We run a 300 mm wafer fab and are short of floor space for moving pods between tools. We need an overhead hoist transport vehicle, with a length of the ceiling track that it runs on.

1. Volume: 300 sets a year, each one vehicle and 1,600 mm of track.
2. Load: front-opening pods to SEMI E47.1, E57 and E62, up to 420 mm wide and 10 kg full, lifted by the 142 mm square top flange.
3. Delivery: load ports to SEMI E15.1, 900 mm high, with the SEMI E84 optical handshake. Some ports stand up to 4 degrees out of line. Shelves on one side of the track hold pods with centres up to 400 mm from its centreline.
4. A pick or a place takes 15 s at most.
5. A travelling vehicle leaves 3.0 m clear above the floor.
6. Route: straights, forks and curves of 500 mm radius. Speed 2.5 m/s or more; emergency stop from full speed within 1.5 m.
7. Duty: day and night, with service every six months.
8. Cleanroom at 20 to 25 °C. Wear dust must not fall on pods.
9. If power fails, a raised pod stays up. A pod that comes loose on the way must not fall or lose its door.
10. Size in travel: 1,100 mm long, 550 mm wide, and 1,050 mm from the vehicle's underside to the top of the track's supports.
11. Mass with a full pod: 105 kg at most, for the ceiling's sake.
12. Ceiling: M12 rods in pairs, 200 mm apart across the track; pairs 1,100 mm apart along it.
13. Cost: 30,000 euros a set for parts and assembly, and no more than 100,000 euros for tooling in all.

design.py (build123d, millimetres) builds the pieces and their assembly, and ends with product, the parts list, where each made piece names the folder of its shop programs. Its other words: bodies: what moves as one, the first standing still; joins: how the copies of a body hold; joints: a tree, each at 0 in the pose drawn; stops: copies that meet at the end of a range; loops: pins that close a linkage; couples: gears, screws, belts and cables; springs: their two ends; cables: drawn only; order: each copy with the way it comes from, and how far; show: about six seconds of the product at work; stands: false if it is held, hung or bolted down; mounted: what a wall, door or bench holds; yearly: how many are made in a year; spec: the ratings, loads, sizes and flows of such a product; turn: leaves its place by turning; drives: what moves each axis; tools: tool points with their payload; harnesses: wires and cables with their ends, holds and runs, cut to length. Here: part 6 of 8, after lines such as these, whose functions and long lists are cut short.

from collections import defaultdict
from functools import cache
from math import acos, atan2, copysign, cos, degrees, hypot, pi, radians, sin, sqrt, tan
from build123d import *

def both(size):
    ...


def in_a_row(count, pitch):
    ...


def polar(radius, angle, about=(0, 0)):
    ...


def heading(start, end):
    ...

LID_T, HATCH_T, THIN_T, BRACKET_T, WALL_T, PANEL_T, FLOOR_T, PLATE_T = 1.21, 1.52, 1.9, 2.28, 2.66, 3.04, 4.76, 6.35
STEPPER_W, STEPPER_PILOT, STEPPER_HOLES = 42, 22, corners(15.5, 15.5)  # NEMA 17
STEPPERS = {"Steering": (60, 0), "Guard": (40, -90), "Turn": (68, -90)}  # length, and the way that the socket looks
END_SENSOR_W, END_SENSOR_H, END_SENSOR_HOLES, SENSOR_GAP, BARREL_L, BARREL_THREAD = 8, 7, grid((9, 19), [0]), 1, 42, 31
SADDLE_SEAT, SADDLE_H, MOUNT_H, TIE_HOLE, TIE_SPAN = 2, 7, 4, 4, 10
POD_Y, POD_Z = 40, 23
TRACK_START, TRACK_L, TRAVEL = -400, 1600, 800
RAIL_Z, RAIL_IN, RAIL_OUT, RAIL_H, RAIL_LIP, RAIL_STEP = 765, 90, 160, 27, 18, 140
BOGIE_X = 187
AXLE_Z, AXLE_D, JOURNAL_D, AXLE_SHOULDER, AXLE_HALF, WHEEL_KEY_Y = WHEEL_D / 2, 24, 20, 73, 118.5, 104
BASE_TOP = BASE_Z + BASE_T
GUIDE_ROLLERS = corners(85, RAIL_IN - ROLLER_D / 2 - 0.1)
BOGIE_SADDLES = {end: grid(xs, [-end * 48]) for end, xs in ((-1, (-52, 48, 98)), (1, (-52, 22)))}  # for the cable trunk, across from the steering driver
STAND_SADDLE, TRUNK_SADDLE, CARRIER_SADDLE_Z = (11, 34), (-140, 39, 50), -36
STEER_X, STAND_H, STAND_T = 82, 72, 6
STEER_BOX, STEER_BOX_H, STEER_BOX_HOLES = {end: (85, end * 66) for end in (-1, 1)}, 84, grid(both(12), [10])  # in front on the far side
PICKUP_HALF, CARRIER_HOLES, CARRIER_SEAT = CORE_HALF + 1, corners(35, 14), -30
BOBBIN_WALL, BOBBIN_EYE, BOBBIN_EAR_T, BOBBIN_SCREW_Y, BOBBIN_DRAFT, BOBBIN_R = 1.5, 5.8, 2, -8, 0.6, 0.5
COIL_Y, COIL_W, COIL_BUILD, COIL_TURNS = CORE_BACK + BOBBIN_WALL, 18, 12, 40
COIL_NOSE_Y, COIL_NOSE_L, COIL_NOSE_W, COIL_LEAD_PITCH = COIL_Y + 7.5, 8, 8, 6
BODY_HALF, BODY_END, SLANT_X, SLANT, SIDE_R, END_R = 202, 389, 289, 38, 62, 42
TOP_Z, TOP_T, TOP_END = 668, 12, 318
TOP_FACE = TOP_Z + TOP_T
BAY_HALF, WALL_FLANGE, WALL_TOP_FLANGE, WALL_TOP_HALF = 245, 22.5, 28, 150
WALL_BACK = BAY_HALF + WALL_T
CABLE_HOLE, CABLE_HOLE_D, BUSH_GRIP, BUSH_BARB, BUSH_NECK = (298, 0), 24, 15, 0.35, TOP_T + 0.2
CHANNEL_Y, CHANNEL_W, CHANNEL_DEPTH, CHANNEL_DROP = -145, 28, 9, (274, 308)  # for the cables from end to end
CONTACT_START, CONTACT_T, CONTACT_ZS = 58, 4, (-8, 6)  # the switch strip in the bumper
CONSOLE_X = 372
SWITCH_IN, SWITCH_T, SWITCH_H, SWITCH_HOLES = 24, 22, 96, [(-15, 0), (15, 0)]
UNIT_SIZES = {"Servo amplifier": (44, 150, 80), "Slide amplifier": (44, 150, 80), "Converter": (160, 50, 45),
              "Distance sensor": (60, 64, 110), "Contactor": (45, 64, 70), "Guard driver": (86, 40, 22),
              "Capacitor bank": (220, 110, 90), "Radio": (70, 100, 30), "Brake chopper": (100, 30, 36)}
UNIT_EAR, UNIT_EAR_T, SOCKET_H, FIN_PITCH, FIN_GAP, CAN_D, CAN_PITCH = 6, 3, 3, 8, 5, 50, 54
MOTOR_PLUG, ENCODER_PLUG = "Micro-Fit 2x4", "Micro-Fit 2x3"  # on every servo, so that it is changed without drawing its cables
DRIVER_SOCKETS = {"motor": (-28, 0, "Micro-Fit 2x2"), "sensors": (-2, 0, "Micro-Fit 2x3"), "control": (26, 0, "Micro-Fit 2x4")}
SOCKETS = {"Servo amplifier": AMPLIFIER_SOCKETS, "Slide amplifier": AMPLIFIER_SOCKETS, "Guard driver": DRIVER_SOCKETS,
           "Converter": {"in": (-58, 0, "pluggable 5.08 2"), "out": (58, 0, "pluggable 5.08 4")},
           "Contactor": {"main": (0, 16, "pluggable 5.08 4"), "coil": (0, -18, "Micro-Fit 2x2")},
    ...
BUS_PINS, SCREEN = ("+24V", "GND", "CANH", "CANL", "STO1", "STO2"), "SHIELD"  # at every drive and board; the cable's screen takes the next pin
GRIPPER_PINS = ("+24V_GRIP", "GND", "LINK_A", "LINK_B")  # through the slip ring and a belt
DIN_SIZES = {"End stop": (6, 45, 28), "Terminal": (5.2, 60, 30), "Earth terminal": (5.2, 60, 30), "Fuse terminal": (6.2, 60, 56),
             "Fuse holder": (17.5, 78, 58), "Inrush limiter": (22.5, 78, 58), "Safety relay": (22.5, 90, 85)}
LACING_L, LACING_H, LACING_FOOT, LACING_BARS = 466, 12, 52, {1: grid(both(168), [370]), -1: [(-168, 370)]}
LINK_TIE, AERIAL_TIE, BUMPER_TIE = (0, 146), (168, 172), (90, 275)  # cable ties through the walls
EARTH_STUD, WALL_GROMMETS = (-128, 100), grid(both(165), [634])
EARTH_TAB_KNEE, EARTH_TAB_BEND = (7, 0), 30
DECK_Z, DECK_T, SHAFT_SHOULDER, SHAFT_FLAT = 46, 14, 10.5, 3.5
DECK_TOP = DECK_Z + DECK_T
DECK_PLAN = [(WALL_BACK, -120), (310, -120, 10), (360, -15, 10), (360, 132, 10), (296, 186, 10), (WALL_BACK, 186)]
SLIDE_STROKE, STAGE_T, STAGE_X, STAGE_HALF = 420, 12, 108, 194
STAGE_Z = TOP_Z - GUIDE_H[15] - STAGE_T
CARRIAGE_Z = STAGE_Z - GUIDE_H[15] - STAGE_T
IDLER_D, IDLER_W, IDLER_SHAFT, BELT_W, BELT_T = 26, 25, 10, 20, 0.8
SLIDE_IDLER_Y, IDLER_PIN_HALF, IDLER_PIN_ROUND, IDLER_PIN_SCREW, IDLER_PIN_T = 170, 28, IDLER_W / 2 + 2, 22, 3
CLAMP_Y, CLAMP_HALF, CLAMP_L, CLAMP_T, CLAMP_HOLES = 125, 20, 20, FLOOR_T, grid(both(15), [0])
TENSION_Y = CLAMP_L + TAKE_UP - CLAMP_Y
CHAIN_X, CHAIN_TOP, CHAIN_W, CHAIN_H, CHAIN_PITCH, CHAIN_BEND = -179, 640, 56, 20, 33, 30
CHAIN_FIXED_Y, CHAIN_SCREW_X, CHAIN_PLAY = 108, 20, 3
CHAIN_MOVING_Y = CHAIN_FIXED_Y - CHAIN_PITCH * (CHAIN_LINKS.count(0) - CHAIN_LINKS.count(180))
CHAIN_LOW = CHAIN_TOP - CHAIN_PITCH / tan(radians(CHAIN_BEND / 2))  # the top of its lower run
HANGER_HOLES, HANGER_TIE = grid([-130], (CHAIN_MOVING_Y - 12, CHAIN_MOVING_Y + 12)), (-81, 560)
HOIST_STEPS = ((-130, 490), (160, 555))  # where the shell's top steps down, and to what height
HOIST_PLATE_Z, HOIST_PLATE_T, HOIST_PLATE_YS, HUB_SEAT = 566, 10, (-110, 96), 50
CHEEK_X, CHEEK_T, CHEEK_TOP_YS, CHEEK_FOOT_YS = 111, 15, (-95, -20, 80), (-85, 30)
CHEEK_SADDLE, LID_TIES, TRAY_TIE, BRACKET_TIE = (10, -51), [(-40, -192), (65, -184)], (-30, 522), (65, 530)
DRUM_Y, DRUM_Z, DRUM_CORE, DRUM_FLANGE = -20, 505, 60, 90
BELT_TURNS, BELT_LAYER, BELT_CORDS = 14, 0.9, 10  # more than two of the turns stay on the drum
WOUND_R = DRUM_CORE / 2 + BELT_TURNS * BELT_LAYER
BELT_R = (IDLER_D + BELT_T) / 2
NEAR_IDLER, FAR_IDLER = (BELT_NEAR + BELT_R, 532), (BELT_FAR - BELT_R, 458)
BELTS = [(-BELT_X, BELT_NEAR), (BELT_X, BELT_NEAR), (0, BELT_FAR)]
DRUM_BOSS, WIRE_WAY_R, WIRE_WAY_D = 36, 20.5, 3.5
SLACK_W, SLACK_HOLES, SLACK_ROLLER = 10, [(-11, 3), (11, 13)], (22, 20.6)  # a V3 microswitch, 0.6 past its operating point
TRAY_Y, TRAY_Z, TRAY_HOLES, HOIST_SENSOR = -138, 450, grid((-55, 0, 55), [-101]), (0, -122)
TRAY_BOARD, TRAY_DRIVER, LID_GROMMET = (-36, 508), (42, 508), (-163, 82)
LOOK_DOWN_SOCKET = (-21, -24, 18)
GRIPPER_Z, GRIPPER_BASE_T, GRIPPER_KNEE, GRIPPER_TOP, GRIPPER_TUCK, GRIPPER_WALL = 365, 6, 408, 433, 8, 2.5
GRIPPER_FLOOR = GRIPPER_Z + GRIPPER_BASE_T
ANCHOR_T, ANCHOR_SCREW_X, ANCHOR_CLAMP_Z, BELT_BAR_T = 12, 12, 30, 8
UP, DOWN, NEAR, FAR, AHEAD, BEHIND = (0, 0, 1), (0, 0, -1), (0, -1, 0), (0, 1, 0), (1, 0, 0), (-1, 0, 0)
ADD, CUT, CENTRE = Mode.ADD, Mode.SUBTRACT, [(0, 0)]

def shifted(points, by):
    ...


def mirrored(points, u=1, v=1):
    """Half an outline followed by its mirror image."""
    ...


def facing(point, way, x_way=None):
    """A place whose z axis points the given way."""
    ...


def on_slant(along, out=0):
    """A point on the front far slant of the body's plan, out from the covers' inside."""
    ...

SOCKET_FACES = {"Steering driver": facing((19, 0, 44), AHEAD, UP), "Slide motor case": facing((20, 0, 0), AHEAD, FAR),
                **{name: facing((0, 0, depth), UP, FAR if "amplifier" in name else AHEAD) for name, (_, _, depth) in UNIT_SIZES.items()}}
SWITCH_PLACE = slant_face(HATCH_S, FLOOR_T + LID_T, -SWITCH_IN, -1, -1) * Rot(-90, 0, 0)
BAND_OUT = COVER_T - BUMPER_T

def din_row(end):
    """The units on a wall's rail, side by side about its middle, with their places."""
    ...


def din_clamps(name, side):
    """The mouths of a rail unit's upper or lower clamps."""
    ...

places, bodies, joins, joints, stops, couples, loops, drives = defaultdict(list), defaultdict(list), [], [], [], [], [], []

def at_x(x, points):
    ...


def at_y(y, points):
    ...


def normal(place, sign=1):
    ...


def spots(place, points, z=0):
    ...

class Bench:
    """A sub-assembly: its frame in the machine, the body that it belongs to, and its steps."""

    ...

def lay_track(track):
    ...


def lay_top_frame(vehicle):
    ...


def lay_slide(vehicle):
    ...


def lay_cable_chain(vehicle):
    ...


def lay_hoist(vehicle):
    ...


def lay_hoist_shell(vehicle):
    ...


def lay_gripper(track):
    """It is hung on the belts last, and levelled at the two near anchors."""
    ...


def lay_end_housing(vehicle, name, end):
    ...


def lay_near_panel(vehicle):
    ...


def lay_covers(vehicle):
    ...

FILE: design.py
# ---------------------------------------------------------------- Wiring
# Each bogie's pickups feed a power board. One pole of the main switch joins both boards to the bus of 300 V, the other the capacitor bank.
# Switched off, a third pole joins the DUMP line to DC-. That shorts the pickups behind their rectifiers, also on a fed track, and empties
# the bank through its resistor: the bank is under 60 V after 11 s, the power boards after 35 s.
# From the bus a fuse feeds the converter, and the contactor the four amplifiers, which a limiter charges with 6.4 A at most.
# The converter's 24 V go through two fuses to the boards, which pass them on with the CAN bus.
# Stop button, scanner and bumpers trip the safety relay (stop category 1). Its undelayed output has the drives brake: travel from full speed
# at 4 m/s2, in 0.8 s and 1.2 m, the hoist at 5 m/s2. That returns 440 J, of which the bank takes 155 and the brake chopper the rest.
# After 1 s it drops the contactor and two safe-torque-off lines, STO1 and STO2, and the brakes close. Either line stops every drive, and
# test pulses find a short on either. It arms again only by the reset button, and only if the contactor's mirror contact has closed.
# Neither STO nor CAN enters the slip ring and the belt. The hoist board feeds the gripper through a fuse of 1 A and a relay on each
# STO line, and talks to it on a slow RS-485 pair of its own.
# Every screen is on a pin at both ends: in drives and motors on the case, on the boards through a standoff on the wall.

COLOURS = ("brown", "blue", "black", "white", "grey", "pink", "violet", "red", "green", "yellow")
CABLES = {"bus": ("6x0.34 screened cable", 5.6), "moving bus": ("6x0.34 screened robot cable", 6), "data": ("4x0.25 screened cable", 4.6),
          "servo": ("6x0.5 screened robot cable", 7), "encoder": ("4x0.14 screened robot cable", 4.8),
          "stepper": ("4x0.34 cable", 4.6), "sensor": ("3x0.25 flex cable", 3.4), "pair": ("2x0.25 cable", 3.2), "quad": ("4x0.25 cable", 4),
          "gripper": ("4x0.25 twisted-pair cable", 4.4), "handshake": ("18x0.25 cable", 7.6)}
SERVO_PINS, ENCODER_PINS, STEPPER_PINS = ("U", "V", "W", "PE", "BRAKE+", "BRAKE-"), ("5V", "0V", "DATA+", "DATA-"), ("A+", "A-", "B+", "B-")
SMALL_AMPS = {"CANH": 0.05, "CANL": 0.05, "LINK_A": 0.05, "LINK_B": 0.05, "STO1": 0.1, "STO2": 0.1, "PE": 0, "BRAKE+": 0.3, "BRAKE-": 0.3}

PLUS, MINUS, DUMP, EARTH = (f"1.5 mm2 {colour} 600 V" for colour in ("red", "black", "orange", "green-yellow"))
CHANNEL_Z, BANK_FACE = TOP_FACE - CHANNEL_DEPTH / 2, -WALL_BACK - UNIT_SIZES["Capacitor bank"][2]
CHANNEL_TAPES = in_a_row(5, 131)
RELAY_SIDE = dict(din_row(1))["Safety relay"][0] - DIN_SIZES["Safety relay"][0] / 2
LANES = {"Bus": (-154, -175), "Link": (-145, -166), "Rear bumper": (-137, -160), "Panel": (None, -158)}  # y in the channel and on the near lacing bars
# Where the leads of bought units leave them, and which way
LEADS = {**dict.fromkeys(("End sensor", "Steering sensor"), ((28, 0, END_SENSOR_H / 2), AHEAD)), **dict.fromkeys(("Barrel sensor", "Home sensor"), ((0, 0, -BARREL_L), DOWN)),
         "Cone sensor": ((-4, -11, 6), BEHIND), "Belt end": ((0, ANCHOR_CLAMP_Z - 2, BELT_BAR_T + 3 * BELT_T), (-1, -0.4, 0.8)), "Service socket": ((0, 0, -9), BEHIND),
         "Slack switch": ((0, 0, 0), NEAR),
         "Slip ring stator": ((0, 28, 0), FAR), "Near belt": ((-WIRE_WAY_R, 0, 0), UP), "Slide sensor": ((0, -19, 3.5), NEAR),
         "Mark scanner": ((8, 14, 12), FAR), "Obstacle scanner": ((-25, 12, 16), BEHIND),
         "Bumper switch": ((*on_slant(CONTACT_START + 8, BAND_OUT), sum(CONTACT_ZS) / 2), (*polar(-1, 90 - SLANT), 0)),
         "Display": ((20, 22, 8), FAR), "Remote receiver": ((0, 11, 8), FAR), "Pendant socket": ((16, 0, 8), AHEAD),
         "Port link": ((-22, -160, 30), UP), "Aerial": ((0, 0, -6), DOWN)}
# The cut list: free lengths between ends and holds, in the order of each harness's runs
FREE_LENGTHS = {
    "Drum": [54],
    "Bus": [144, 131, 131, 131, 131, 144, 90, 138, 75, 92, 106, 90, 90, 48, 110, 130, 85, 95, 95, 95, 95, 80, 105, 62, 45, 43, 46, 100, 150, 144, 35, 146,
            146, 125, 130, 136, 145, 125, 100, 82, 70, 52, 75, 141, 141, 138, 138, 138, 46, 50, 46, 50, 140, 120, 60, 135, 142, 50, 122],
    "Link": [146, 131, 131, 131, 131, 146, 146, 115, 110, 100, 90, 105, 130, 85, 75, 80, 55, 135, 130, 131, 100, 95, 130, 120, 120, 110, 92, 125, 70, 125,
             47, 47],
    "Hoist": [90, 150, 95, 102, 53, 39, 120, 105, 110, 100, 110, 85, 145, 49, 110, 51, 36, 29, 70, 54, 42, 35, 48, 49, 80, 150, 150, 65],
    "Turn feed": [72],
    "Hoist feed": [83, 57, 90, 130, 140, 106, 150, 85, 95, 86, 101, 431, 66, 296, 80, 140, 112, 106, 46, 135, 90, 82, 75, 110, 90],
    "Slide": [83, 57, 120, 52, 54, 86, 120, 97, 105, 135, 120, 95, 130, 110],
    "Front bogie": [84, 59, 125, 140, 87, 77, 226, 186, 75, 76, 62, 100, 44, 90, 75, 75, 83, 58, 148, 79, 100, 120, 145, 90, 150, 150, 105, 105],
    "Front guard": [66, 85, 75, 95, 110, 45, 51, 54],
    "Front guard feed": [136, 54, 150],
    "Rear bogie": [84, 59, 110, 75, 78, 181, 66, 157, 105, 105, 101, 50, 62, 100, 44, 90, 75, 75, 83, 58, 148, 79, 95, 120, 145, 90, 107, 107, 105, 105],
    "Rear guard": [66, 85, 75, 95, 114, 45, 74, 56],
    "Rear guard feed": [142],
    "Front bumper": [140, 131, 111, 112, 146, 140],
    "Safety": [140, 80, 92, 110, 49, 115, 51, 115, 135, 110, 150, 138, 150, 110],
    "Rear bumper": [146, 131, 131, 131, 131, 62, 33, 131, 141, 150],
    "Console": [105, 85, 95, 130],
    "Pendant": [97, 133],
    "Port link": [112, 130],
    "Radio data": [130],
    "Radio supply": [145],
    "Aerial": [86, 140, 130],
    "Panel": [56, 85, 105, 66, 150, 131, 131, 125, 80, 75, 85, 95],
    "Gripper": [100, 56, 75, 59, 88, 38, 52, 44, 38, 105, 29, 29, 41, 55],
}
looms = []


class Loom:
    """A harness that is laid at a bench. Ends are given in their own piece's coordinates, holds and points in the bench's."""

    def __init__(self, name, bench):
        self.name, self.bench, self.lengths = name, bench, iter(FREE_LENGTHS.get(name, ()))
        self.after, self.ends, self.holds, self.runs, self.wires, self.cables = bench.steps[-1]["put"][-1], {}, {}, [], [], []
        looms.append(self)

    def end(self, name, copy, by, at, out, row=None, **words):
        self.ends[name] = {"on": copy, "by": by, "at": at, "out": out, **({"row": row} if row else {}), **words}

    def ports(self, board, threaded=False, **numbers):
        for name, number in numbers.items():
            self.ends[name] = {"board": board, "ref": f"J{number}", "keyed": "numbered sleeve", "fitted_in_place": threaded}

    def sockets(self, copy, threaded=False, **which):
        unit = copy.rpartition("-")[0]
        face = SOCKET_FACES.get(unit, SOCKET_FACES["Guard driver"])
        for name, socket in which.items():
            x, y, kind = SOCKETS.get(unit, DRIVER_SOCKETS)[socket]
            self.end(name, copy, kind, *spots(face, [(x, y)], SOCKET_H), normal(face), tuple(face.x_axis.direction), keyed="numbered sleeve", fitted_in_place=threaded)

    def clamps(self, side, **copies):
        """The upper or lower clamps of units on a top-hat rail."""
        for name, copy in copies.items():
            holes = din_clamps(copy.rpartition("-")[0], side)
            self.end(name, copy, "ferrule", (0, (holes[0][1] + holes[-1][1]) / 2, holes[0][2]), UP, pins=dict(enumerate(holes, 1)))

    def stepper(self, name, copy):
        length, angle = STEPPERS[copy.split()[0]]
        self.end(name, copy, "JST XH 4", (*polar(STEPPER_W / 2 + 6, angle), 4 - length), (*polar(1, angle), 0), (*polar(1, angle + 90), 0))

    def leads(self, **copies):
        for name, copy in copies.items():
            self.end(name, copy, "lead", *LEADS[copy.rpartition("-")[0]])

    def fork(self, name, at, along, **words):
        self.holds[name] = {"at": self.bench.point(at), "along": self.bench.way(along), **words}

    def mount(self, name, copy, at, out, along, bundle, body=None):
        """A tie on a mount, which is stuck to this copy as soon as that is fitted, or to a cased unit once its nuts are on."""
        mount = self.bench.put("Tie mount", facing(at, out, along), out, body, (copy, "glue"), travel=10)
        steps, step = Bench.fitted[copy]
        if copy.rpartition("-")[0] in UNIT_SIZES:
            step = [step for step in steps if "put" in step and step["put"][0].startswith("Nut M4")][-1]
        steps.insert(steps.index(step) + 1, self.bench.steps.pop())
        self.tied(name, mount, Vector(at) + Vector(out) * MOUNT_H, out, along, bundle)

    def saddle(self, name, copy, at, out, along, bundle, body):
        """A tie on a saddle, which is screwed to this copy as soon as that is fitted."""
        place = facing(at, out, along)
        saddle = self.bench.put("Tie saddle", place, out, body, travel=10)
        self.bench.fasten("Button screw M3x8", spots(place, CENTRE, SADDLE_SEAT), out, body)
        steps, step = Bench.fitted[copy]
        for _ in range(2):
            steps.insert(steps.index(step) + 1, self.bench.steps.pop())
        self.tied(name, saddle, Vector(at) + Vector(out) * SADDLE_H, out, along, bundle)

    def tied(self, name, copy, at, out, along, bundle):
        """A tie that draws the bundle onto this face of a copy."""
        self.fork(name, tuple(Vector(at) + Vector(out) * bundle / 2), along, tie=copy)

    def laced(self, end, y, bundle, **heights):
        """Ties on a wall's lacing bars."""
        for name, z in heights.items():
            at = (end * (WALL_BACK + LACING_H + THIN_T + bundle / 2), y, z)
            self.fork(name, at, DOWN, tie=nearest("Lacing bar", at))

    def grommet(self, end):
        """A wall's far grommet grips the bundle."""
        at = (end * (BAY_HALF + WALL_T / 2), *WALL_GROMMETS[1])
        self.fork("grommet", at, AHEAD, by=nearest("Wall grommet", at))

    def run(self, *via, **words):
        path = []
        for stop in via:
            path += [stop, next(self.lengths, 0)] if isinstance(stop, str) and stop != via[-1] else [stop if isinstance(stop, str) else self.bench.point(stop)]
        self.runs.append({"via": path, **words})

    def fan(self, hold, *ends):
        for end in ends:
            self.run(hold, end)

    def channel(self, bundle, *rear, radius=26):
        """From the front housing up through the top plate, taped along its channel, and down to a hold in the rear housing."""
        (y, bar), z = LANES[self.name], TOP_FACE - CHANNEL_DEPTH + bundle / 2 + 0.1
        bend = [polar(radius, angle, (CHANNEL_DROP[0], z - radius)) for angle in (-30, 0, 30, 60, 90)]
        self.laced(1, bar, bundle, front_top=570)
        tapes = {f"tape_{k}": x for k, x in enumerate(reversed(CHANNEL_TAPES), 1)}
        for name, x in tapes.items():
            self.fork(name, (x, y, z), AHEAD, by="tape", on="Top plate-1")
        self.run("front_top", *at_y(y, bend), *tapes, *rear or [*at_y(y, mirrored(bend, u=-1)[len(bend):]), "rear_top"], dressed=True)

    def wire(self, net, size, amps, *pairs):
        self.wires.extend([net, *pair.split(), size, amps] for pair in pairs)

    def singles(self, size, start, finish, nets, amps):
        """Single wires from pin to pin, in the colours of a cable's cores."""
        for pin, (net, colour) in enumerate(zip(nets, COLOURS), 1):
            self.wire(net, size.format(colour), SMALL_AMPS.get(net, amps), f"{start}.{pin} {finish}.{pin}")

    def cable(self, kind, start, finish, nets, amps=0.05, pins=None):
        """Its cores, and then its screen, take the pins in turn, from 1 or from the number after the end's name. pins: those of a standard socket at its finish."""
        (first, a), (second, b) = [(end.partition(".")[0], int(end.partition(".")[2] or 1)) for end in (start, finish)]
        cores = [[net, str(a + k), str(b + k), "green-yellow" if net == "PE" else COLOURS[k % len(COLOURS)], SMALL_AMPS.get(net.split()[-1], amps)] for k, net in enumerate(nets)]
        if "screened" in CABLES[kind][0]:
            cores.append([SCREEN, *(str(len(BUS_PINS) + 1 if "board" in self.ends[end] else pin + len(nets)) for end, pin in ((first, a), (second, b))), "screen", 0])
        for core, pin in zip(cores, pins or ()):
            core[2] = str(pin)
        self.cables.append({"kind": CABLES[kind][0], "d": CABLES[kind][1], "from": first, "to": second, "cores": cores})

    def sensor(self, start, finish, signal, amps=0.02, supply=BUS_PINS, pins=None):
        self.cable("sensor", start, finish, (*supply[:2], signal), amps, pins)

    def own(self, pins):
        return [pin if pin == "PE" else f"{self.name} {pin}" for pin in pins]

    def beside(self, name, amplifier, side, z, bundle, lean=0, back=15):
        """A tie on an amplifier's near or far side, so far back from its face."""
        unit, _, number = amplifier.rpartition("-")
        (x, y, _), (width, _, depth) = places[unit][int(number) - 1].position, UNIT_SIZES[unit]
        self.mount(name, amplifier, (x + copysign(depth - back, x), y + side * width / 2, z), (0, side, 0), (copysign(lean, x), 0, -1), bundle)

    def servo(self, amplifier, amps, motor_side, control_side):
        """The cables slant from the holds "upper" and "control" into an amplifier's angled plugs."""
        self.sockets(amplifier, True, power="motor", feedback="encoder", amplifier="control")
        for hold, name, side, slant in (("upper", "power", motor_side, 30), ("upper", "feedback", motor_side, 30), ("control", "amplifier", control_side, -30)):
            self.ends[name]["exit"] = (0, *polar(side, side * slant))
            self.run(hold, name)
        self.cable("servo", "power", "motor", self.own(SERVO_PINS), amps)
        self.cable("encoder", "feedback", "encoder", self.own(ENCODER_PINS), 0.1)
        self.cable("bus", "amplifier_port", "amplifier", BUS_PINS, 0.5)

    def harness(self):
        ends = {}
        for name, end in self.ends.items():
            piece, _, number = end.get("on", end.get("board")).rpartition("-")
            own = Bench("end", None, places[piece][int(number) - 1])
            turn = {"at": own.point, "out": own.way, "row": own.way, "pins": lambda pins: {str(pin): own.point(at) for pin, at in pins.items()}}
            ends[name] = {word: turn[word](value) if word in turn else value for word, value in end.items()}
        return {"name": self.name, "after": self.after, "ends": ends, "holds": self.holds, "runs": self.runs, "wires": self.wires, "cables": self.cables}


def nearest(piece, point):
    return f"{piece}-{1 + min(range(len(places[piece])), key=lambda k: (places[piece][k].position - Vector(point)).length)}"


def wire_gripper(gripper, base):
    loom = Loom("Gripper", gripper)
    loom.ports("Gripper board-1", bus=1, drive=2, shut_port=3, open_port=4, seated_port=5)
    loom.leads(belt="Belt end-1", shut="End sensor-1", open="End sensor-2", seated="Cone sensor-1")
    loom.end("motor", "Grip motor case-1", "solder", (0, -62, 13), NEAR, AHEAD, pitch=12)
    for name, x, y, along, bundle in (("cone", -36, -90, NEAR, 3.4), ("left", -36, -145, NEAR, 7.4), ("right", 24, -169, AHEAD, 7.4), ("hands", 62, -123, NEAR, 6.8)):
        loom.mount(name, base, (x, y, GRIPPER_FLOOR), UP, along, bundle)
    loom.fork("board", (62, -148, 408), (1, 0, 0.4))
    loom.run("seated", (-30, -40, 392), "cone", "left", "right", "board")
    loom.run("belt", (-62, -114, 387), "left")
    loom.fan("hands", "shut", "open", "board")
    loom.run("motor", "right")
    loom.fan("board", "bus", "drive", "shut_port", "open_port", "seated_port")
    loom.cable("gripper", "belt", "bus", GRIPPER_PINS, 0.4)
    loom.cable("pair", "drive", "motor", ("M1", "M2"), 0.35)
    for k, name in enumerate(("shut", "open", "seated"), 1):
        loom.sensor(f"{name}_port", name, f"IN{k}", supply=GRIPPER_PINS)


def wire_drum(winch):
    """From the slip ring to the four conductors in the rear near belt."""
    loom = Loom("Drum", winch)
    loom.end("rotor", "Slip ring rotor-1", "solder", (0, 15, -18), DOWN, AHEAD, pitch=2)
    loom.leads(belt="Near belt-1")
    loom.run("rotor", *at_x(-68, [polar(WIRE_WAY_R, 230, (DRUM_Y, DRUM_Z))]), *[(x, DRUM_Y, DRUM_Z - WIRE_WAY_R) for x in (-74, -84)], "belt", dressed=True, cover="twisted")
    loom.singles("0.25 mm2 {} PTFE", "rotor", "belt", GRIPPER_PINS, 0.4)


def wire_hoist(vehicle):
    bench = vehicle.aside("hoist wiring", "hoist", Pos(0, POD_Y))
    bench.steps, back = vehicle.steps, TRAY_Y + THIN_T
    loom, inputs = Loom("Hoist", bench), ("up", "down", "release", "home", "far_slack", "rear_slack", "front_slack")
    loom.ports("Hoist board-1", ring_port=3, look_port=12, **{f"{name}_port": 4 + k for k, name in enumerate(inputs, 1)})
    loom.sockets("Turn driver-1", phases="motor", sensors="sensors")
    loom.stepper("stepper", "Turn motor case-1")
    loom.leads(turn="Barrel sensor-1", home="Home sensor-1", ring="Slip ring stator-1")
    loom.leads(far_slack="Slack switch-1", rear_slack="Slack switch-2", front_slack="Slack switch-3")
    for k, name in enumerate(inputs[:3], 1):
        loom.end(name, f"Hoist button-{k}", "JST XH 3", (0, 0, -16), DOWN, AHEAD, keyed="numbered sleeve")
    loom.end("look", "Look down sensor-1", "M8 4", LOOK_DOWN_SOCKET, BEHIND)
    loom.mount("cheek", "Motor cheek-1", (CHEEK_X + CHEEK_T, -100, 454), AHEAD, NEAR, 3.4)
    loom.mount("roof", "Hoist plate-1", (-64, -20, HOIST_PLATE_Z), DOWN, NEAR, 8)
    loom.tied("bracket", "Switch bracket-1", (SLACK_W / 2, *BRACKET_TIE), BEHIND, (0, -0.8, 1), 3.4)
    loom.tied("left", "Hoist tray-1", *at_y(back, [TRAY_TIE]), FAR, AHEAD, 9.6)
    loom.mount("right", "Hoist tray-1", (44, back, 488), FAR, DOWN, 11)
    loom.fork("front", (36, -186, 468), (-0.4, -0.3, 1))
    loom.fork("inputs", (-8, -182, 490), BEHIND)
    loom.run("stepper", (-56, 20, 535), "roof", (-64, -90, 545), "left", "right", (42, -140, 452), "front", "inputs")
    loom.run("far_slack", "bracket", "roof")
    loom.run("rear_slack", (-76, -92, 498), (-58, -120, 515), "left")
    loom.run("front_slack", (76, -92, 498), (56, -112, 516), "right")
    loom.run("ring", "left")
    loom.run("turn", (44, -70, 528), "right")
    loom.run("home", (20, -118, 510), "right")
    loom.run("right", (56, -160, 451), (54, -196, 462), "phases")
    loom.fan("front", "sensors", "ring_port")
    loom.fan("inputs", *(f"{name}_port" for name in inputs), *inputs[:3])
    loom.run("look", "cheek", (112, -150, 450), (65, -172, 447), "front")
    loom.run("inputs", "look_port")
    loom.sensor("look_port", "look", "IN9", 0.08, pins=(1, 3, 4))  # M8, IEC 60947-5-2
    loom.cable("gripper", "ring_port", "ring", GRIPPER_PINS, 0.4)
    loom.cable("stepper", "phases", "stepper", loom.own(STEPPER_PINS), 1.7)
    loom.sensor("sensors", "turn", "Turn home")
    for k, name in enumerate(inputs, 2):
        loom.sensor(f"{name}_port", name, f"IN{k}")

    loom = Loom("Turn feed", bench)
    loom.ports("Hoist board-1", port=2)
    loom.sockets("Turn driver-1", driver="control")
    loom.run("port", (12, -178, 541), "driver", cover="twisted")
    loom.singles("0.25 mm2 {}", "port", "driver", BUS_PINS, 0.6)


def wire_hoist_feed(vehicle):
    loom, grommet = Loom("Hoist feed", vehicle), (LID_GROMMET[0], POD_Y + LID_GROMMET[1])
    loom.ports("Control board-1", True, amplifier_port=5, node_port=6)
    loom.ports("Hoist board-1", True, node=1, home_port=4)
    loom.ends["node"]["exit"] = (-0.5, -1, -0.4)
    loom.end("motor", "Hoist motor case-1", MOTOR_PLUG, (-130, 36, 0), BEHIND, UP, exit=(-0.8, -1, 0.2), fitted_in_place=True)
    loom.end("encoder", "Hoist motor encoder-1", ENCODER_PLUG, (-150, 12, -29), DOWN, AHEAD, exit=(-1, -0.2, 1), fitted_in_place=True)
    loom.leads(home="Slide sensor-1")
    loom.servo("Servo amplifier-3", 2.8, 1, 1)
    loom.beside("upper", "Servo amplifier-3", 1, 602, 13, lean=0.6)
    loom.beside("lower", "Servo amplifier-3", 1, 510, 6)
    loom.grommet(-1)
    loom.fork("control", (-CABLE_HOLE[0], 142, 430), DOWN)
    loom.mount("bank", "Capacitor bank-1", (BANK_FACE, 85, 326), BEHIND, NEAR, 11.6)
    loom.mount("board", "Capacitor bank-1", (BANK_FACE, -20, 326), BEHIND, (0, -1, -0.3), 11.6)
    loom.fork("fixed", (CHAIN_X, CHAIN_FIXED_Y, CHAIN_TOP - CHAIN_H / 2), NEAR, tie="Chain end-1")
    loom.fork("moving", (CHAIN_X, CHAIN_MOVING_Y, CHAIN_LOW - CHAIN_H / 2), NEAR, tie="Chain end-2")
    loom.fork("join", (CHAIN_X, -25, 510), FAR)
    loom.mount("carriage", "Slide carriage-1", (-95, -100, CARRIAGE_Z), DOWN, FAR, 3.4, "carriage")
    loom.tied("hanger", "Chain hanger-1", (CHAIN_X + CHAIN_W / 2 + 3, *HANGER_TIE), BEHIND, DOWN, 3.4)
    loom.saddle("cheek", "Plain cheek-1", *at_x(-CHEEK_X - CHEEK_T, shifted([CHEEK_SADDLE], (POD_Y + DRUM_Y, DRUM_Z))), BEHIND, NEAR, 13, "hoist")
    loom.mount("corner", "Plain cheek-1", (-CHEEK_X - CHEEK_T, -50, 454), BEHIND, NEAR, 13, "hoist")
    loom.fork("rise", (-108, -162, 498), (0.5, -0.15, 0.85))
    for name, at in zip(("lid", "gearbox"), shifted(LID_TIES, (0, POD_Y))):
        loom.tied(name, "Hoist lid-1", (*at, HOIST_PLATE_Z + HOIST_PLATE_T), DOWN, AHEAD, 11.8)
    loom.fan("board", "amplifier_port", "node_port")
    loom.run("board", "bank", (-320, 138, 365), "control", "lower", "upper", "grommet", "fixed")
    loom.run("fixed", "moving", chain=True)
    loom.run("moving", "join", (-193, 80, 525), (*grommet, HOIST_STEPS[0][1]), (-138, 85, 457), "cheek", "corner", "rise", "lid", "gearbox")
    loom.run("home", "carriage", (-125, -60, 603), (-157, -64, 592), "hanger", (-166, -62, 524), "join")
    loom.fan("rise", "node", "home_port")
    loom.fan("gearbox", "motor", "encoder")
    loom.cable("moving bus", "node_port", "node", BUS_PINS, 1.1)
    loom.sensor("home_port", "home", "IN1")


def wire_bogie(vehicle, name, end, board, ports):
    loom, k, x = Loom(f"{name.title()} bogie", vehicle), 1 if end > 0 else 2, end * BOGIE_X
    bogie, case, encoder = f"{name} bogie", f"Travel motor case-{k}", f"Travel motor encoder-{k}"

    def on_bogie(u, v, w):
        """v counts toward the trunk's side."""
        return (x + u, -end * v, RAIL_Z + w)

    loom.ports(f"Power board-{k}", True, near_port=1 if end > 0 else 2, far_port=2 if end > 0 else 1)
    loom.ports(board, True, steering_port=ports[0], amplifier_port=ports[1])
    loom.end("motor", case, MOTOR_PLUG, (-118, 36, 10) if end > 0 else (-114, 39, -10), (0, 0, end), AHEAD, fitted_in_place=True)
    loom.end("encoder", encoder, ENCODER_PLUG, (-142, 55, end * 6), (0, 0, end), AHEAD, fitted_in_place=True)
    loom.leads(near_end=f"Steering sensor-{2 * k - 1}", far_end=f"Steering sensor-{2 * k}")
    loom.sockets(f"Steering driver-{k}", phases="motor", sensors="sensors", steering="control")
    loom.stepper("stepper", f"Steering motor case-{k}")
    for hold, (u, v) in zip(("tail", "waist", "nose"), BOGIE_SADDLES[end]):
        at = (x + u, v, RAIL_Z + BASE_TOP + SADDLE_H + (11.8 if end > 0 else 6) / 2)
        loom.fork(hold, at, AHEAD, tie=nearest("Tie saddle", at))
    loom.mount("box", f"Steering driver-{k}", on_bogie(98, -56, BASE_TOP + STEER_BOX_H), UP, AHEAD, 3.4, bogie)
    loom.mount("stand", f"Steering stand-{k}", on_bogie(90, 32, 75), (0, -end, 0), AHEAD, 3.4, bogie)
    loom.saddle("coils", f"Pickup carrier-{k}", on_bogie(end * PICKUP_HALF, 0, CARRIER_SADDLE_Z), (end, 0, 0), UP, 7, bogie)
    loom.fork("drop", (end * CABLE_HOLE[0], 0, TOP_FACE - 3), DOWN, by=nearest("Cable bush", (x, 0, TOP_FACE)))
    loom.fork("driver", on_bogie(156, -16, 52), (0, end, 0.5))
    loom.servo(f"Servo amplifier-{k}", 2.8, -1, -1)
    loom.beside("upper", f"Servo amplifier-{k}", -1, 602, 15, lean=0.3)
    loom.beside("lower", f"Servo amplifier-{k}", -1, 510, 6, back=32 if end > 0 else 10)
    if end > 0:
        loom.saddle("nose", "Steering stand-1", on_bogie(STEER_X + STAND_SADDLE[0], 32, BASE_TOP + STAND_SADDLE[1]), NEAR, (1, 0, 0.4), 11.8, bogie)
        loom.mount("flank", case, on_bogie(-118, 30, 55), NEAR, (0.7, 0, -1), 4.8, bogie)
        loom.mount("control", "Converter-1", (WALL_BACK + 45, -5, 398), AHEAD, DOWN, 11.6)
        loom.run("motor", on_bogie(-115, 46, 70), "tail")
        loom.run("encoder", "flank", "tail")
        loom.run("nose", on_bogie(168, 14, 12), "drop", cover="braid")
        loom.run("drop", on_bogie(138, 28, -8), "driver")
    else:  # the cables leave to the rear, beside and under the motor
        loom.saddle("flank", "Trunk bracket-1", on_bogie(*TRUNK_SADDLE), BEHIND, DOWN, 11.8, bogie)
        loom.mount("belly", case, on_bogie(-104, 12, AXLE_Z - 30), DOWN, (-1, -0.7, 0), 6, bogie)
        loom.mount("control", "Capacitor bank-1", (BANK_FACE, -6, 402), BEHIND, (0, -0.5, -1), 11.6)
        loom.mount("edge", "Capacitor bank-1", (BANK_FACE, -80, 334), BEHIND, (0, -0.5, -1), 11.6)
        loom.ends["motor"]["exit"], loom.ends["encoder"]["exit"] = (-1, 0.85, -0.3), (-0.2, 1, -0.8)
        loom.fan("flank", "motor", "encoder")
        loom.run("flank", on_bogie(-162, 6, -16), "drop", cover="braid")
        loom.run("tail", "belly", on_bogie(-148, -14, -16), "drop")
        loom.run("nose", "driver")
        loom.run("control", "edge")
    by_trunk, by_driver = ("near_end", "far_end")[::end]
    loom.run("tail", "waist", "nose")
    loom.run(by_trunk, on_bogie(60, 50, 90), "stand", "driver")
    loom.run(by_driver, "box", on_bogie(138, -54, 84), "sensors")
    loom.fan("driver", "phases", "sensors", "steering", "stepper")
    loom.run("coils", on_bogie(end * 98, 0, -8), "drop")
    loom.run("drop", "upper", cover="braid")
    loom.run("upper", "lower", "control")
    loom.fan("upper", "near_port", "far_port")
    loom.fan("control" if end > 0 else "edge", "steering_port", "amplifier_port")
    for n, side in enumerate(("near", "far"), 1):
        loom.end(f"{side}_coil", f"Pickup coil-{2 * k - 2 + n}", "mould", (PICKUP_HALF + BOBBIN_WALL + COIL_BUILD + COIL_NOSE_L, COIL_NOSE_Y, 0), AHEAD, FAR, pitch=COIL_LEAD_PITCH)
        loom.run(f"{side}_coil", (x + end * 92, (2 * n - 3) * 14, RAIL_Z - 66), "coils", cover="twisted")
        for pin, leg in enumerate("AB"):
            loom.wire(f"AC{n if end > 0 else 3 - n}{leg}", "1.5 mm2 orange flex 600 V", 6.4, f"{side}_coil.{1 + pin} {side}_port.{1 + 2 * pin}")
        loom.sensor(f"sensors.{3 * n - 2}", f"{side}_end", f"{loom.name} {side} end")
    loom.cable("moving bus", "steering_port", "steering", BUS_PINS, 0.5)
    loom.cable("stepper", "phases", "stepper", loom.own(STEPPER_PINS), 2)


def wire_guard(vehicle, name, end, board, port):
    loom, k = Loom(f"{name.title()} guard", vehicle), 1 if end > 0 else 2
    loom.sockets(f"Guard driver-{k}", phases="motor", sensors="sensors")
    loom.stepper("stepper", f"Guard motor case-{k}")
    loom.leads(open=f"Barrel sensor-{2 * k}", shut=f"Barrel sensor-{2 * k + 1}")
    loom.mount("under", f"Guard deck-{k}", (end * 348, 84, DECK_Z), DOWN, NEAR, 6.8)
    loom.mount("window", f"Guard deck-{k}", (end * 347, 15, DECK_Z), DOWN, (-end * 0.8, -1, 0), 6.8)
    loom.tied("over", f"Guard deck-{k}", (end * 328, -55, DECK_TOP), UP, NEAR, 8)
    loom.fan("under", "open", "shut")
    loom.run("under", (end * 356, 47, 39), "window", (end * 322, -10, 48), "over")
    loom.run("stepper", (end * 315, -10, 45), "over")
    loom.fork("rise", (end * 322, -80, 92), (-end * 0.3, 0, 1))
    loom.fan("rise", "over", "phases", "sensors")
    loom.cable("stepper", "phases", "stepper", loom.own(STEPPER_PINS), 1.7)
    loom.sensor("sensors", "open", f"{loom.name} open")
    loom.sensor("sensors.4", "shut", f"{loom.name} shut")

    loom = Loom(f"{name.title()} guard feed", vehicle)
    loom.ports(board, port=port)
    loom.sockets(f"Guard driver-{k}", driver="control")
    if end > 0:
        for hold, z in (("upper", 232), ("lower", 178)):
            loom.mount(hold, "Safety relay-1", (304, RELAY_SIDE, z), NEAR, DOWN, 5.6)
    loom.run("port", *((316, -116, 305), "upper", "lower", (330, -75, 122)) if end > 0 else [(-328, -80, 152)], "driver")
    loom.cable("bus", "port", "driver", BUS_PINS, 0.4)


def wire_slide(vehicle):
    loom = Loom("Slide", vehicle)
    loom.ports("Node board-1", True, amplifier_port=5, marks_port=7, distance_port=8)
    loom.leads(marks="Mark scanner-1")
    loom.sockets("Slide motor case-1", motor="motor", encoder="encoder")
    loom.end("distance", "Distance sensor-1", "M12 5", (40, 0, 24), AHEAD, exit=UP)
    loom.servo("Slide amplifier-1", 1.1, 1, -1)
    loom.beside("upper", "Slide amplifier-1", 1, 602, 11.8, lean=0.6)
    loom.beside("gap", "Slide amplifier-1", -1, 595, 4.6)
    loom.beside("lower", "Slide amplifier-1", -1, 500, 4.6)
    loom.grommet(1)
    loom.mount("control", "Converter-1", (282, 80, 405), FAR, DOWN, 10.2)
    loom.mount("across", "Distance sensor-1", (312, 0, 335), UP, NEAR, 10.4)
    loom.fan("grommet", "motor", "encoder")
    loom.run("grommet", "upper")
    loom.run("marks", "gap", "lower", "control", "across")
    loom.run("distance", (295, 60, 350), "across")
    loom.fan("across", "amplifier_port", "marks_port", "distance_port")
    loom.cable("data", "marks_port", "marks", BUS_PINS[:4], 0.12)
    loom.cable("data", "distance_port", "distance", BUS_PINS[:4], 0.12, pins=(2, 3, 4, 5, 1))  # CAN on M12, CiA 303-1


def wire_bus(vehicle):
    loom = Loom("Bus", vehicle)
    loom.ports("Power board-1", True, front_board=3)
    loom.ports("Power board-2", True, rear_board=3)
    for name, copy in (("front_travel", "Servo amplifier-1"), ("slide", "Slide amplifier-1"), ("rear_travel", "Servo amplifier-2"),
                       ("hoist", "Servo amplifier-3"), ("bank", "Capacitor bank-1"), ("chopper", "Brake chopper-1")):
        loom.sockets(copy, True, **{name: "bus"})
    loom.sockets("Converter-1", True, converter="in")
    loom.sockets("Contactor-1", True, contactor="main")
    terminals = {"fuse": "Fuse holder-1", "limiter": "Inrush limiter-1", **{f"x{k}": f"Terminal-{k}" for k in range(1, 9)}}
    loom.clamps(1, front_earth="Earth terminal-1", rear_earth="Earth terminal-2", **terminals)
    loom.clamps(-1, **{f"{name}_low": copy for name, copy in terminals.items()})
    for name, x in (("switch_in", -9), ("switch_bank", 0), ("switch_out", 9)):
        loom.end(name, "Main switch-1", "ferrule", (x, 0, SWITCH_H), UP)
    loom.end("switch_dump", "Main switch-1", "ferrule", (-17, 0, SWITCH_H), UP, FAR, pitch=9)
    loom.channel(8.6)
    loom.laced(1, LANES["Bus"][1], 8.6, front_bar=480)
    loom.laced(-1, LANES["Bus"][1], 8.6, rear_top=570, rear_bar=470)
    loom.laced(-1, LANES["Bus"][1], 3.2, rear_middle=335, rear_low=190)
    loom.mount("front_hub", "Converter-1", (282, -70, 423), UP, FAR, 8.6)
    loom.mount("front_drives", "Converter-1", (282, 30, 423), UP, FAR, 9.4)
    loom.mount("front_face", "Converter-1", (WALL_BACK + 45, -32, 390), AHEAD, DOWN, 13.3)
    loom.mount("front_down", "Distance sensor-1", (300, -30, 300), NEAR, DOWN, 13.3)
    loom.mount("front_across", "Distance sensor-1", (300, 0, 271), DOWN, FAR, 7.7)
    loom.fork("front_under", (320, -32, 200), DOWN)
    loom.mount("rear_hub", "Capacitor bank-1", (BANK_FACE, -100, 412), BEHIND, FAR, 10.1)
    loom.mount("rear_face", "Capacitor bank-1", (BANK_FACE, 22, 384), BEHIND, (0, 0.45, -1), 15)
    loom.mount("rear_edge", "Capacitor bank-1", (BANK_FACE, 35, 352), BEHIND, (0, 0.4, -1), 15.3)
    loom.mount("rear_down", "Radio-1", (-WALL_BACK - UNIT_SIZES["Radio"][2], 83, 262), BEHIND, DOWN, 15.3)
    loom.fork("rear_under", (-315, 70, 128), DOWN)
    loom.mount("console", "Console bracket-1", (THIN_T - CONSOLE_X, -30, 108), AHEAD, NEAR, 7.7)
    loom.fork("rear_drives", (-360, 60, 440), (0, -0.6, -1))
    loom.run("front_top", "front_bar", (282, -166, 440), "front_hub", "front_face", "front_down", "front_under", cover="ties")
    loom.fan("front_face", "front_board", "front_drives", "converter")
    loom.fan("front_drives", "front_travel", "slide")
    loom.fan("front_down", "fuse", "x1", "x2", "x3", "front_earth")
    loom.run("front_down", "front_across", "contactor")
    loom.fan("front_under", "fuse_low", "x1_low", "x2_low", "x3_low")
    loom.run("rear_top", "rear_bar", "rear_hub", (-362, -12, 408), "rear_face", "rear_edge", (-359, 48, 324), "rear_down", "rear_under", cover="ties")
    loom.run("rear_under", "console", (-350, -105, 135), "switch_in")
    loom.run("rear_bar", "rear_middle", "rear_low", "switch_out")
    loom.run("rear_hub", "rear_board")
    loom.fan("rear_face", "rear_drives", "bank")
    loom.fan("rear_drives", "rear_travel", "hoist")
    loom.fan("rear_down", "x4", "x5", "x6", "x7", "rear_earth")
    loom.fan("rear_under", "x4_low", "x5_low", "x6_low", "x7_low")
    loom.run("front_under", (336, -12, 160), "chopper")
    loom.run("front_down", "limiter")
    loom.run("front_under", "limiter_low")
    loom.run("console", (-346, -110, 135), "switch_bank")
    loom.run("rear_down", "x8")
    loom.run("rear_under", "x8_low")
    loom.run("console", (-354, -100, 132), "switch_dump")
    loom.wire("DUMP", DUMP, 2.5, "front_board.2 x8.1", "rear_board.2 x8.2", "bank.3 x8_low.1")
    loom.wire("DUMP", DUMP, 5, "x8_low.2 switch_dump.1")
    loom.wire("DC-", MINUS, 5, "x7_low.2 switch_dump.2")
    loom.wire("DC+", PLUS, 2.5, "front_board.1 x4.1", "rear_board.1 x4.2")
    loom.wire("DC+", PLUS, 5, "x4_low.2 switch_in.1")
    loom.wire("BANK+", PLUS, 5, "bank.1 switch_bank.1")
    loom.wire("MAIN+", PLUS, 5, "switch_out.1 contactor.1")
    loom.wire("MAIN+", PLUS, 0.8, "contactor.2 fuse_low.1")
    loom.wire("FUSED+", PLUS, 0.8, "fuse.1 converter.1")
    loom.wire("SWITCHED+", PLUS, 4.2, "contactor.3 limiter.1")
    loom.wire("DRIVES+", PLUS, 4.2, "limiter_low.1 x1_low.1", "x1_low.2 x5_low.1")
    loom.wire("DRIVES+", PLUS, 1.5, "x1.1 front_travel.1", "x1.2 slide.1", "x5.1 rear_travel.1", "x5.2 hoist.1", "limiter_low.2 chopper.1")
    loom.wire("DC-", MINUS, 2.5, "front_board.3 x2.1", "rear_board.3 x6.1", "x6.2 bank.2", "x2_low.1 x6_low.1", "x2_low.2 x3_low.1", "x6_low.2 x7_low.1")
    loom.wire("DC-", MINUS, 1.5, "x2.2 converter.2", "x3.1 front_travel.2", "x3.2 slide.2", "x7.1 rear_travel.2", "x7.2 hoist.2", "x3_low.2 limiter_low.3", "limiter_low.4 chopper.2")
    loom.wire("PE", EARTH, 0, "front_earth.1 front_travel.3", "front_earth.2 slide.3", "rear_earth.1 rear_travel.3", "rear_earth.2 hoist.3")


def wire_link(vehicle):
    """The 24 V, the bus and the earth between the two ends."""
    loom, y = Loom("Link", vehicle), LANES["Link"][1]
    loom.ports("Node board-1", True, node=1, node_bus=2)
    loom.ports("Control board-1", True, control=1, control_bus=4)
    loom.sockets("Converter-1", True, converter="out")
    loom.clamps(1, front_fuse="Fuse terminal-1", rear_fuse="Fuse terminal-2", relay="Safety relay-1")
    loom.clamps(-1, front_feed="Fuse terminal-1", rear_feed="Fuse terminal-2", front_earth="Earth terminal-1", rear_earth="Earth terminal-2")
    for k, name in enumerate(("front_stud", "rear_stud"), 1):
        loom.end(name, f"Earth tab-{k}", "spade 6.3", (0, *polar(11, EARTH_TAB_BEND, EARTH_TAB_KNEE)), (0, *polar(1, EARTH_TAB_BEND)), AHEAD)
    loom.channel(7.8)
    loom.laced(1, y, 7.8, front_bar=425, front_middle=310)
    loom.laced(-1, y, 7.8, rear_top=570, rear_bar=440, rear_middle=320, rear_low=200)
    loom.laced(1, y, 3.2, front_low=180)
    loom.fork("board", (312, -95, 272), FAR)
    loom.mount("sensor", "Distance sensor-1", (325, 0, 271), DOWN, FAR, 5.6)
    loom.mount("side", "Distance sensor-1", (325, 30, 315), FAR, UP, 5.6)
    loom.mount("front_driver", "Guard driver-1", (262, -90, 135), UP, FAR, 6.4)
    loom.mount("rear_driver", "Guard driver-2", (-262, -90, 135), UP, FAR, 6.7)
    loom.tied("rear_wall", "Rear wall-1", (-WALL_BACK, *LINK_TIE), BEHIND, FAR, 6.7)
    loom.run("front_top", "front_bar", "front_middle", "board", "sensor", "side", "converter")
    loom.run("front_bar", (300, -140, 362), "node_bus")
    loom.fan("board", "node", "front_fuse", "rear_fuse", "relay")
    loom.fan("sensor", "front_feed", "rear_feed")
    loom.run("front_middle", "front_low", "front_driver", "front_earth")
    loom.run("rear_top", "rear_bar", "rear_middle", "rear_low", "rear_driver", "rear_wall")
    loom.run("rear_middle", "control_bus")
    loom.fan("rear_wall", "control", "rear_earth")
    for name in ("front", "rear"):
        loom.run(f"{name}_driver", f"{name}_stud")
        loom.wire("PE", EARTH, 0, f"{name}_earth.1 {name}_stud.1")
    loom.wire("PE", EARTH, 0, "front_earth.2 rear_earth.2")
    loom.wire("SUPPLY", "0.75 mm2 brown", 3.5, "converter.1 front_feed.1", "converter.2 rear_feed.1")
    loom.wire("+24V", "0.75 mm2 brown", 3.5, "front_fuse.1 node.1", "rear_fuse.1 control.1")
    loom.wire("GND", "0.75 mm2 blue", 3.5, "converter.3 node.2", "converter.4 control.2")
    loom.wire("STO1", "0.5 mm2 grey", 0.2, "relay.4 node.3")
    loom.wire("STO2", "0.5 mm2 pink", 0.2, "relay.12 node.4")
    loom.cable("data", "node_bus.3", "control_bus.3", BUS_PINS[2:])


def wire_safety(vehicle):
    loom = Loom("Safety", vehicle)
    loom.ports("Node board-1", halt_port=12, relay_port=13, warning_port=14, lamp_port=17)
    loom.clamps(1, relay="Safety relay-1")
    loom.clamps(-1, relay_low="Safety relay-1")
    loom.sockets("Contactor-1", coil="coil")
    loom.leads(scanner="Obstacle scanner-1")
    loom.end("stop", "Stop button-1", "JST XH 4", (0, 0, -28), DOWN, AHEAD)
    loom.end("reset", "Reset button-1", "JST XH 2", (0, 0, -22), DOWN, AHEAD, keyed="numbered sleeve")
    loom.end("lamp", "Status lamp-1", "JST XH 2", (0, 0, -16), DOWN, AHEAD)
    loom.mount("contactor", "Contactor-1", (300, 70, 173), DOWN, NEAR, 8)
    loom.mount("deck", "Guard deck-1", (360, -4, DECK_Z + DECK_T / 2), AHEAD, UP, 7)
    loom.mount("flank", "Safety relay-1", (325, RELAY_SIDE, 195), NEAR, UP, 8)
    loom.fork("low", (335, -55, 140), NEAR)
    loom.run("contactor", "low", "flank")
    loom.fan("contactor", "coil", "stop")
    loom.fan("deck", "scanner", "low")
    loom.run("low", "relay_low")
    loom.run("flank", (342, -103, 228), (338, -87, 239), "relay")
    loom.fan("flank", "relay_port", "warning_port", "lamp_port", "lamp", "halt_port")
    loom.run("contactor", "reset")
    loom.sensor("relay_port", "relay", "IN5", 0.7)
    loom.sensor("warning_port", "scanner", "IN6", 0.17)
    loom.cable("pair", "lamp_port", "lamp", ("+24V", "OUT1"))
    loom.cable("quad", "relay_low", "stop", ("S11", "S12", "S21", "S22"))
    loom.cable("pair", "relay_low.5", "scanner.4", ("OSSD1", "OSSD2"))
    loom.cable("quad", "relay_low.7", "coil", ("COIL+", "COIL-", "MIRROR1", "MIRROR2"), 0.15)
    loom.cable("pair", "relay_low.11", "reset", ("RESET1", "RESET2"))
    loom.wire("IN4", "0.25 mm2 black", 0.02, "relay.9 halt_port.3")

    loom = Loom("Front bumper", vehicle)
    loom.leads(bumper="Bumper switch-1")
    loom.clamps(1, relay="Safety relay-1")
    loom.laced(1, 168, 3.2, top=570, bar=440, middle=330)
    loom.tied("wall", "Front wall-1", (WALL_BACK, *BUMPER_TIE), AHEAD, NEAR, 3.2)
    loom.mount("sensor", "Distance sensor-1", (346, 20, 271), DOWN, NEAR, 3.2)
    loom.run("bumper", (310, 150, 620), "top", "bar", "middle", "wall", "sensor", "relay")
    loom.cable("pair", "relay.5", "bumper", ("S31", "S32"))

    loom = Loom("Rear bumper", vehicle)
    loom.leads(bumper="Bumper switch-2")
    loom.clamps(1, relay="Safety relay-1")
    loom.mount("plate", "Bumper plate-2", (-319, -135, TOP_Z - PLATE_T), DOWN, (1, 0.4, 0), 3.2)
    loom.channel(3.2, (-278, -137, CHANNEL_Z - 2), (-292, -136, TOP_Z - 1), (-304, -135, 657), "plate")
    loom.laced(1, LANES[loom.name][1], 3.2, bar=440, middle=300)
    loom.run("bumper", "plate")
    loom.run("front_top", "bar", "middle", (325, -120, 245), "relay")
    loom.cable("pair", "relay.7", "bumper", ("S41", "S42"))

def wire_console(vehicle):
    loom = Loom("Console", vehicle)
    loom.ports("Control board-1", display_port=9, receiver_port=13)
    loom.leads(display="Display-1", receiver="Remote receiver-1")
    loom.fork("board", (-345, -55, 160), (0.6, -0.4, 0.6))
    loom.fan("board", "display", "receiver", "display_port", "receiver_port")
    loom.cable("data", "display_port", "display", BUS_PINS[:4], 0.1)
    loom.sensor("receiver_port", "receiver", "IN3")

    loom = Loom("Pendant", vehicle)
    loom.ports("Control board-1", port=10)
    loom.leads(pendant="Pendant socket-1")
    loom.mount("switch", "Main switch-1", *spots(SWITCH_PLACE, [(-10, SWITCH_T / 2)], 85), tuple(SWITCH_PLACE.y_axis.direction), UP, 4.6)
    loom.run("pendant", (-361, -98, 52), "switch", "port")
    loom.cable("data", "port", "pendant", BUS_PINS[:4], 0.1)

    loom = Loom("Port link", vehicle)
    loom.ports("Control board-1", port=14)
    loom.leads(link="Port link-1")
    loom.mount("driver", "Guard driver-2", (-262, -103, 122), NEAR, (-0.4, 0, 1), 7.6)
    loom.run("link", (-264, -132, 76), "driver", (-298, -82, 160), "port")
    loom.cable("handshake", "port", "link", [*BUS_PINS[:2], *(f"E84_{way}{k}" for way in ("OUT", "IN") for k in range(1, 9))])


def wire_radio(vehicle):
    loom = Loom("Radio data", vehicle)
    loom.ports("Control board-1", port=15)
    loom.sockets("Radio-1", radio="data")
    loom.run("port", (-338, 70, 224), "radio")
    loom.cables.append({"kind": "Cat6", "d": 5.5, "from": "port", "to": "radio"})

    loom = Loom("Radio supply", vehicle)
    loom.ports("Control board-1", port=16)
    loom.sockets("Radio-1", radio="supply")
    loom.run("port", (-305, 75, 178), "radio")
    loom.cable("pair", "port", "radio", BUS_PINS[:2], 0.2)

    loom = Loom("Aerial", vehicle)
    loom.leads(aerial="Aerial-1")
    loom.end("radio", "Radio-1", "SMA", (-20, 32, UNIT_SIZES["Radio"][2] + 8), UP, fitted_in_place=True)
    slant = heading(*DECK_PLAN[3:5])
    x, y = polar(68, slant, DECK_PLAN[3])
    loom.mount("deck", "Guard deck-2", (-x, y, DECK_Z + DECK_T / 2), (*polar(1, 270 - slant), 0), UP, 1.8)
    loom.tied("wall", "Rear wall-1", (-WALL_BACK, *AERIAL_TIE), BEHIND, DOWN, 1.8)
    loom.run("aerial", (-288, 182, 11), "deck", (-304, 180, 100), "wall", (-315, 146, 238), "radio")
    loom.cables.append({"kind": "coax", "d": 1.8, "from": "aerial", "to": "radio"})


def wire_panel(vehicle):
    loom = Loom("Panel", vehicle)
    loom.ports("Control board-1", True, socket_port=7, rear_port=11, front_port=12)
    loom.leads(rear="Slide sensor-2", front="Slide sensor-3", socket="Service socket-1")
    for name, x, bundle in (("first", 60, 3.4), ("second", -25, 3.4), ("third", -130, 7), ("fourth", -195, 7)):
        loom.mount(name, "Near panel-1", (x, -BODY_HALF, 660), FAR, BEHIND, bundle)
    loom.laced(-1, LANES["Panel"][1], 7, top=560, bar=430, middle=300)
    loom.run("front", "first", "second", "third")
    loom.run("third", "fourth", (-BAY_HALF, *WALL_GROMMETS[0]), "top", "bar", "middle", cover="braid")
    loom.run("socket", (-46, -198, 645), (-70, -198, 661), "third")
    loom.run("rear", "third")
    loom.fan("middle", "socket_port", "rear_port", "front_port")
    loom.sensor("rear_port", "rear", "IN1")
    loom.sensor("front_port", "front", "IN2")
    loom.singles("0.25 mm2 {}", "socket_port", "socket", BUS_PINS[:4], 0.05)


def wire_vehicle(vehicle):
    for wire in (wire_bus, wire_link, wire_hoist, wire_hoist_feed, wire_slide):
        wire(vehicle)
    for name, end, board, ports in (("front", 1, "Node board-1", (3, 4, 6)), ("rear", -1, "Control board-1", (2, 3, 8))):
        wire_bogie(vehicle, name, end, board, ports)
        wire_guard(vehicle, name, end, board, ports[-1])
    for wire in (wire_safety, wire_console, wire_radio):
        wire(vehicle)


# ---------------------------------------------------------------- The whole

def lay_machine():
    track = Bench("track", "track", Location())
    vehicle = track.aside("vehicle", "frame")
    track.joint("travel", "slide", "front bogie", (BOGIE_X, 0, RAIL_Z), AHEAD, [0, TRAVEL])
    # A curve of radius 500 swivels each bogie 22 degrees. There the inner wheels carry, the branch rollers lean on an overhead guide,
    # and only the inner rail has a feeder. The outer one ends with its guard 400 before the curve, as the cable bushes swing up to 51
    # outward
    track.joint("front swivel", "hinge", "frame", (BOGIE_X, 0, TOP_FACE), UP, [-22, 22], on="front bogie")
    track.joint("rear swivel", "hinge", "rear bogie", (-BOGIE_X, 0, TOP_FACE), UP, [-22, 22], on="frame")
    for x in both(GUIDE_ROLLERS[-1][0]):  # the rails lead each pair of guide rollers, and so set the swivels
        loops.append({"type": "slot", "between": ["track", "rear bogie"], "at": [x - BOGIE_X, 0, RAIL_Z - RAIL_H / 2], "axis": UP, "along": AHEAD})
    lay_track(track)
    lay_top_frame(vehicle)
    lay_slide(vehicle)
    lay_cable_chain(vehicle)
    lay_hoist(vehicle)
    lay_end_housing(vehicle, "front", 1)
    lay_end_housing(vehicle, "rear", -1)
    wire_vehicle(vehicle)
    lay_hoist_shell(vehicle)
    lay_near_panel(vehicle)
    wire_panel(vehicle)
    lay_covers(vehicle)
    track.fit(vehicle, BEHIND, 900)
    lay_gripper(track)
    return track


def hoist_belts():
    """Each flat belt as its cords side by side, from the drum over its idler down to the gripper."""
    runs = []
    for x, y in BELTS:
        idler_y, idler_z = NEAR_IDLER if y < 0 else FAR_IDLER
        out = NEAR if y < 0 else FAR
        way = [("hoist", DRUM_Y, DRUM_Z - out[1] * WOUND_R, out), ("hoist", idler_y, idler_z + BELT_R, out), ("hoist", y, idler_z, DOWN), ("gripper", y, GRIPPER_TOP, DOWN)]
        for cord in in_a_row(BELT_CORDS, BELT_W / BELT_CORDS):
            runs.append({"d": BELT_W / BELT_CORDS, "finish": "white rubber", "through": [[body, [x + cord, POD_Y + v, z], direction] for body, v, z, direction in way]})
    return runs


def slide_cords():
    """The steel cords in the slide's belt, from the fixed clamp round either idler to the carriage's clamps."""
    level, runs = STAGE_Z + STAGE_T / 2, []
    for out, back, end in ((FAR, NEAR, TENSION_Y), (NEAR, FAR, -CLAMP_Y)):
        y = out[1] * SLIDE_IDLER_Y
        way = [("frame", CLAMP_Y, BELT_R, out), ("middle stage", y, BELT_R, out), ("middle stage", y + out[1] * BELT_R, 0, DOWN),
               ("middle stage", y, -BELT_R, back), ("carriage", end, -BELT_R, back)]
        runs.append({"d": 0.5, "finish": "steel", "through": [[body, [0, v, level + z], direction] for body, v, z, direction in way]})
    return runs
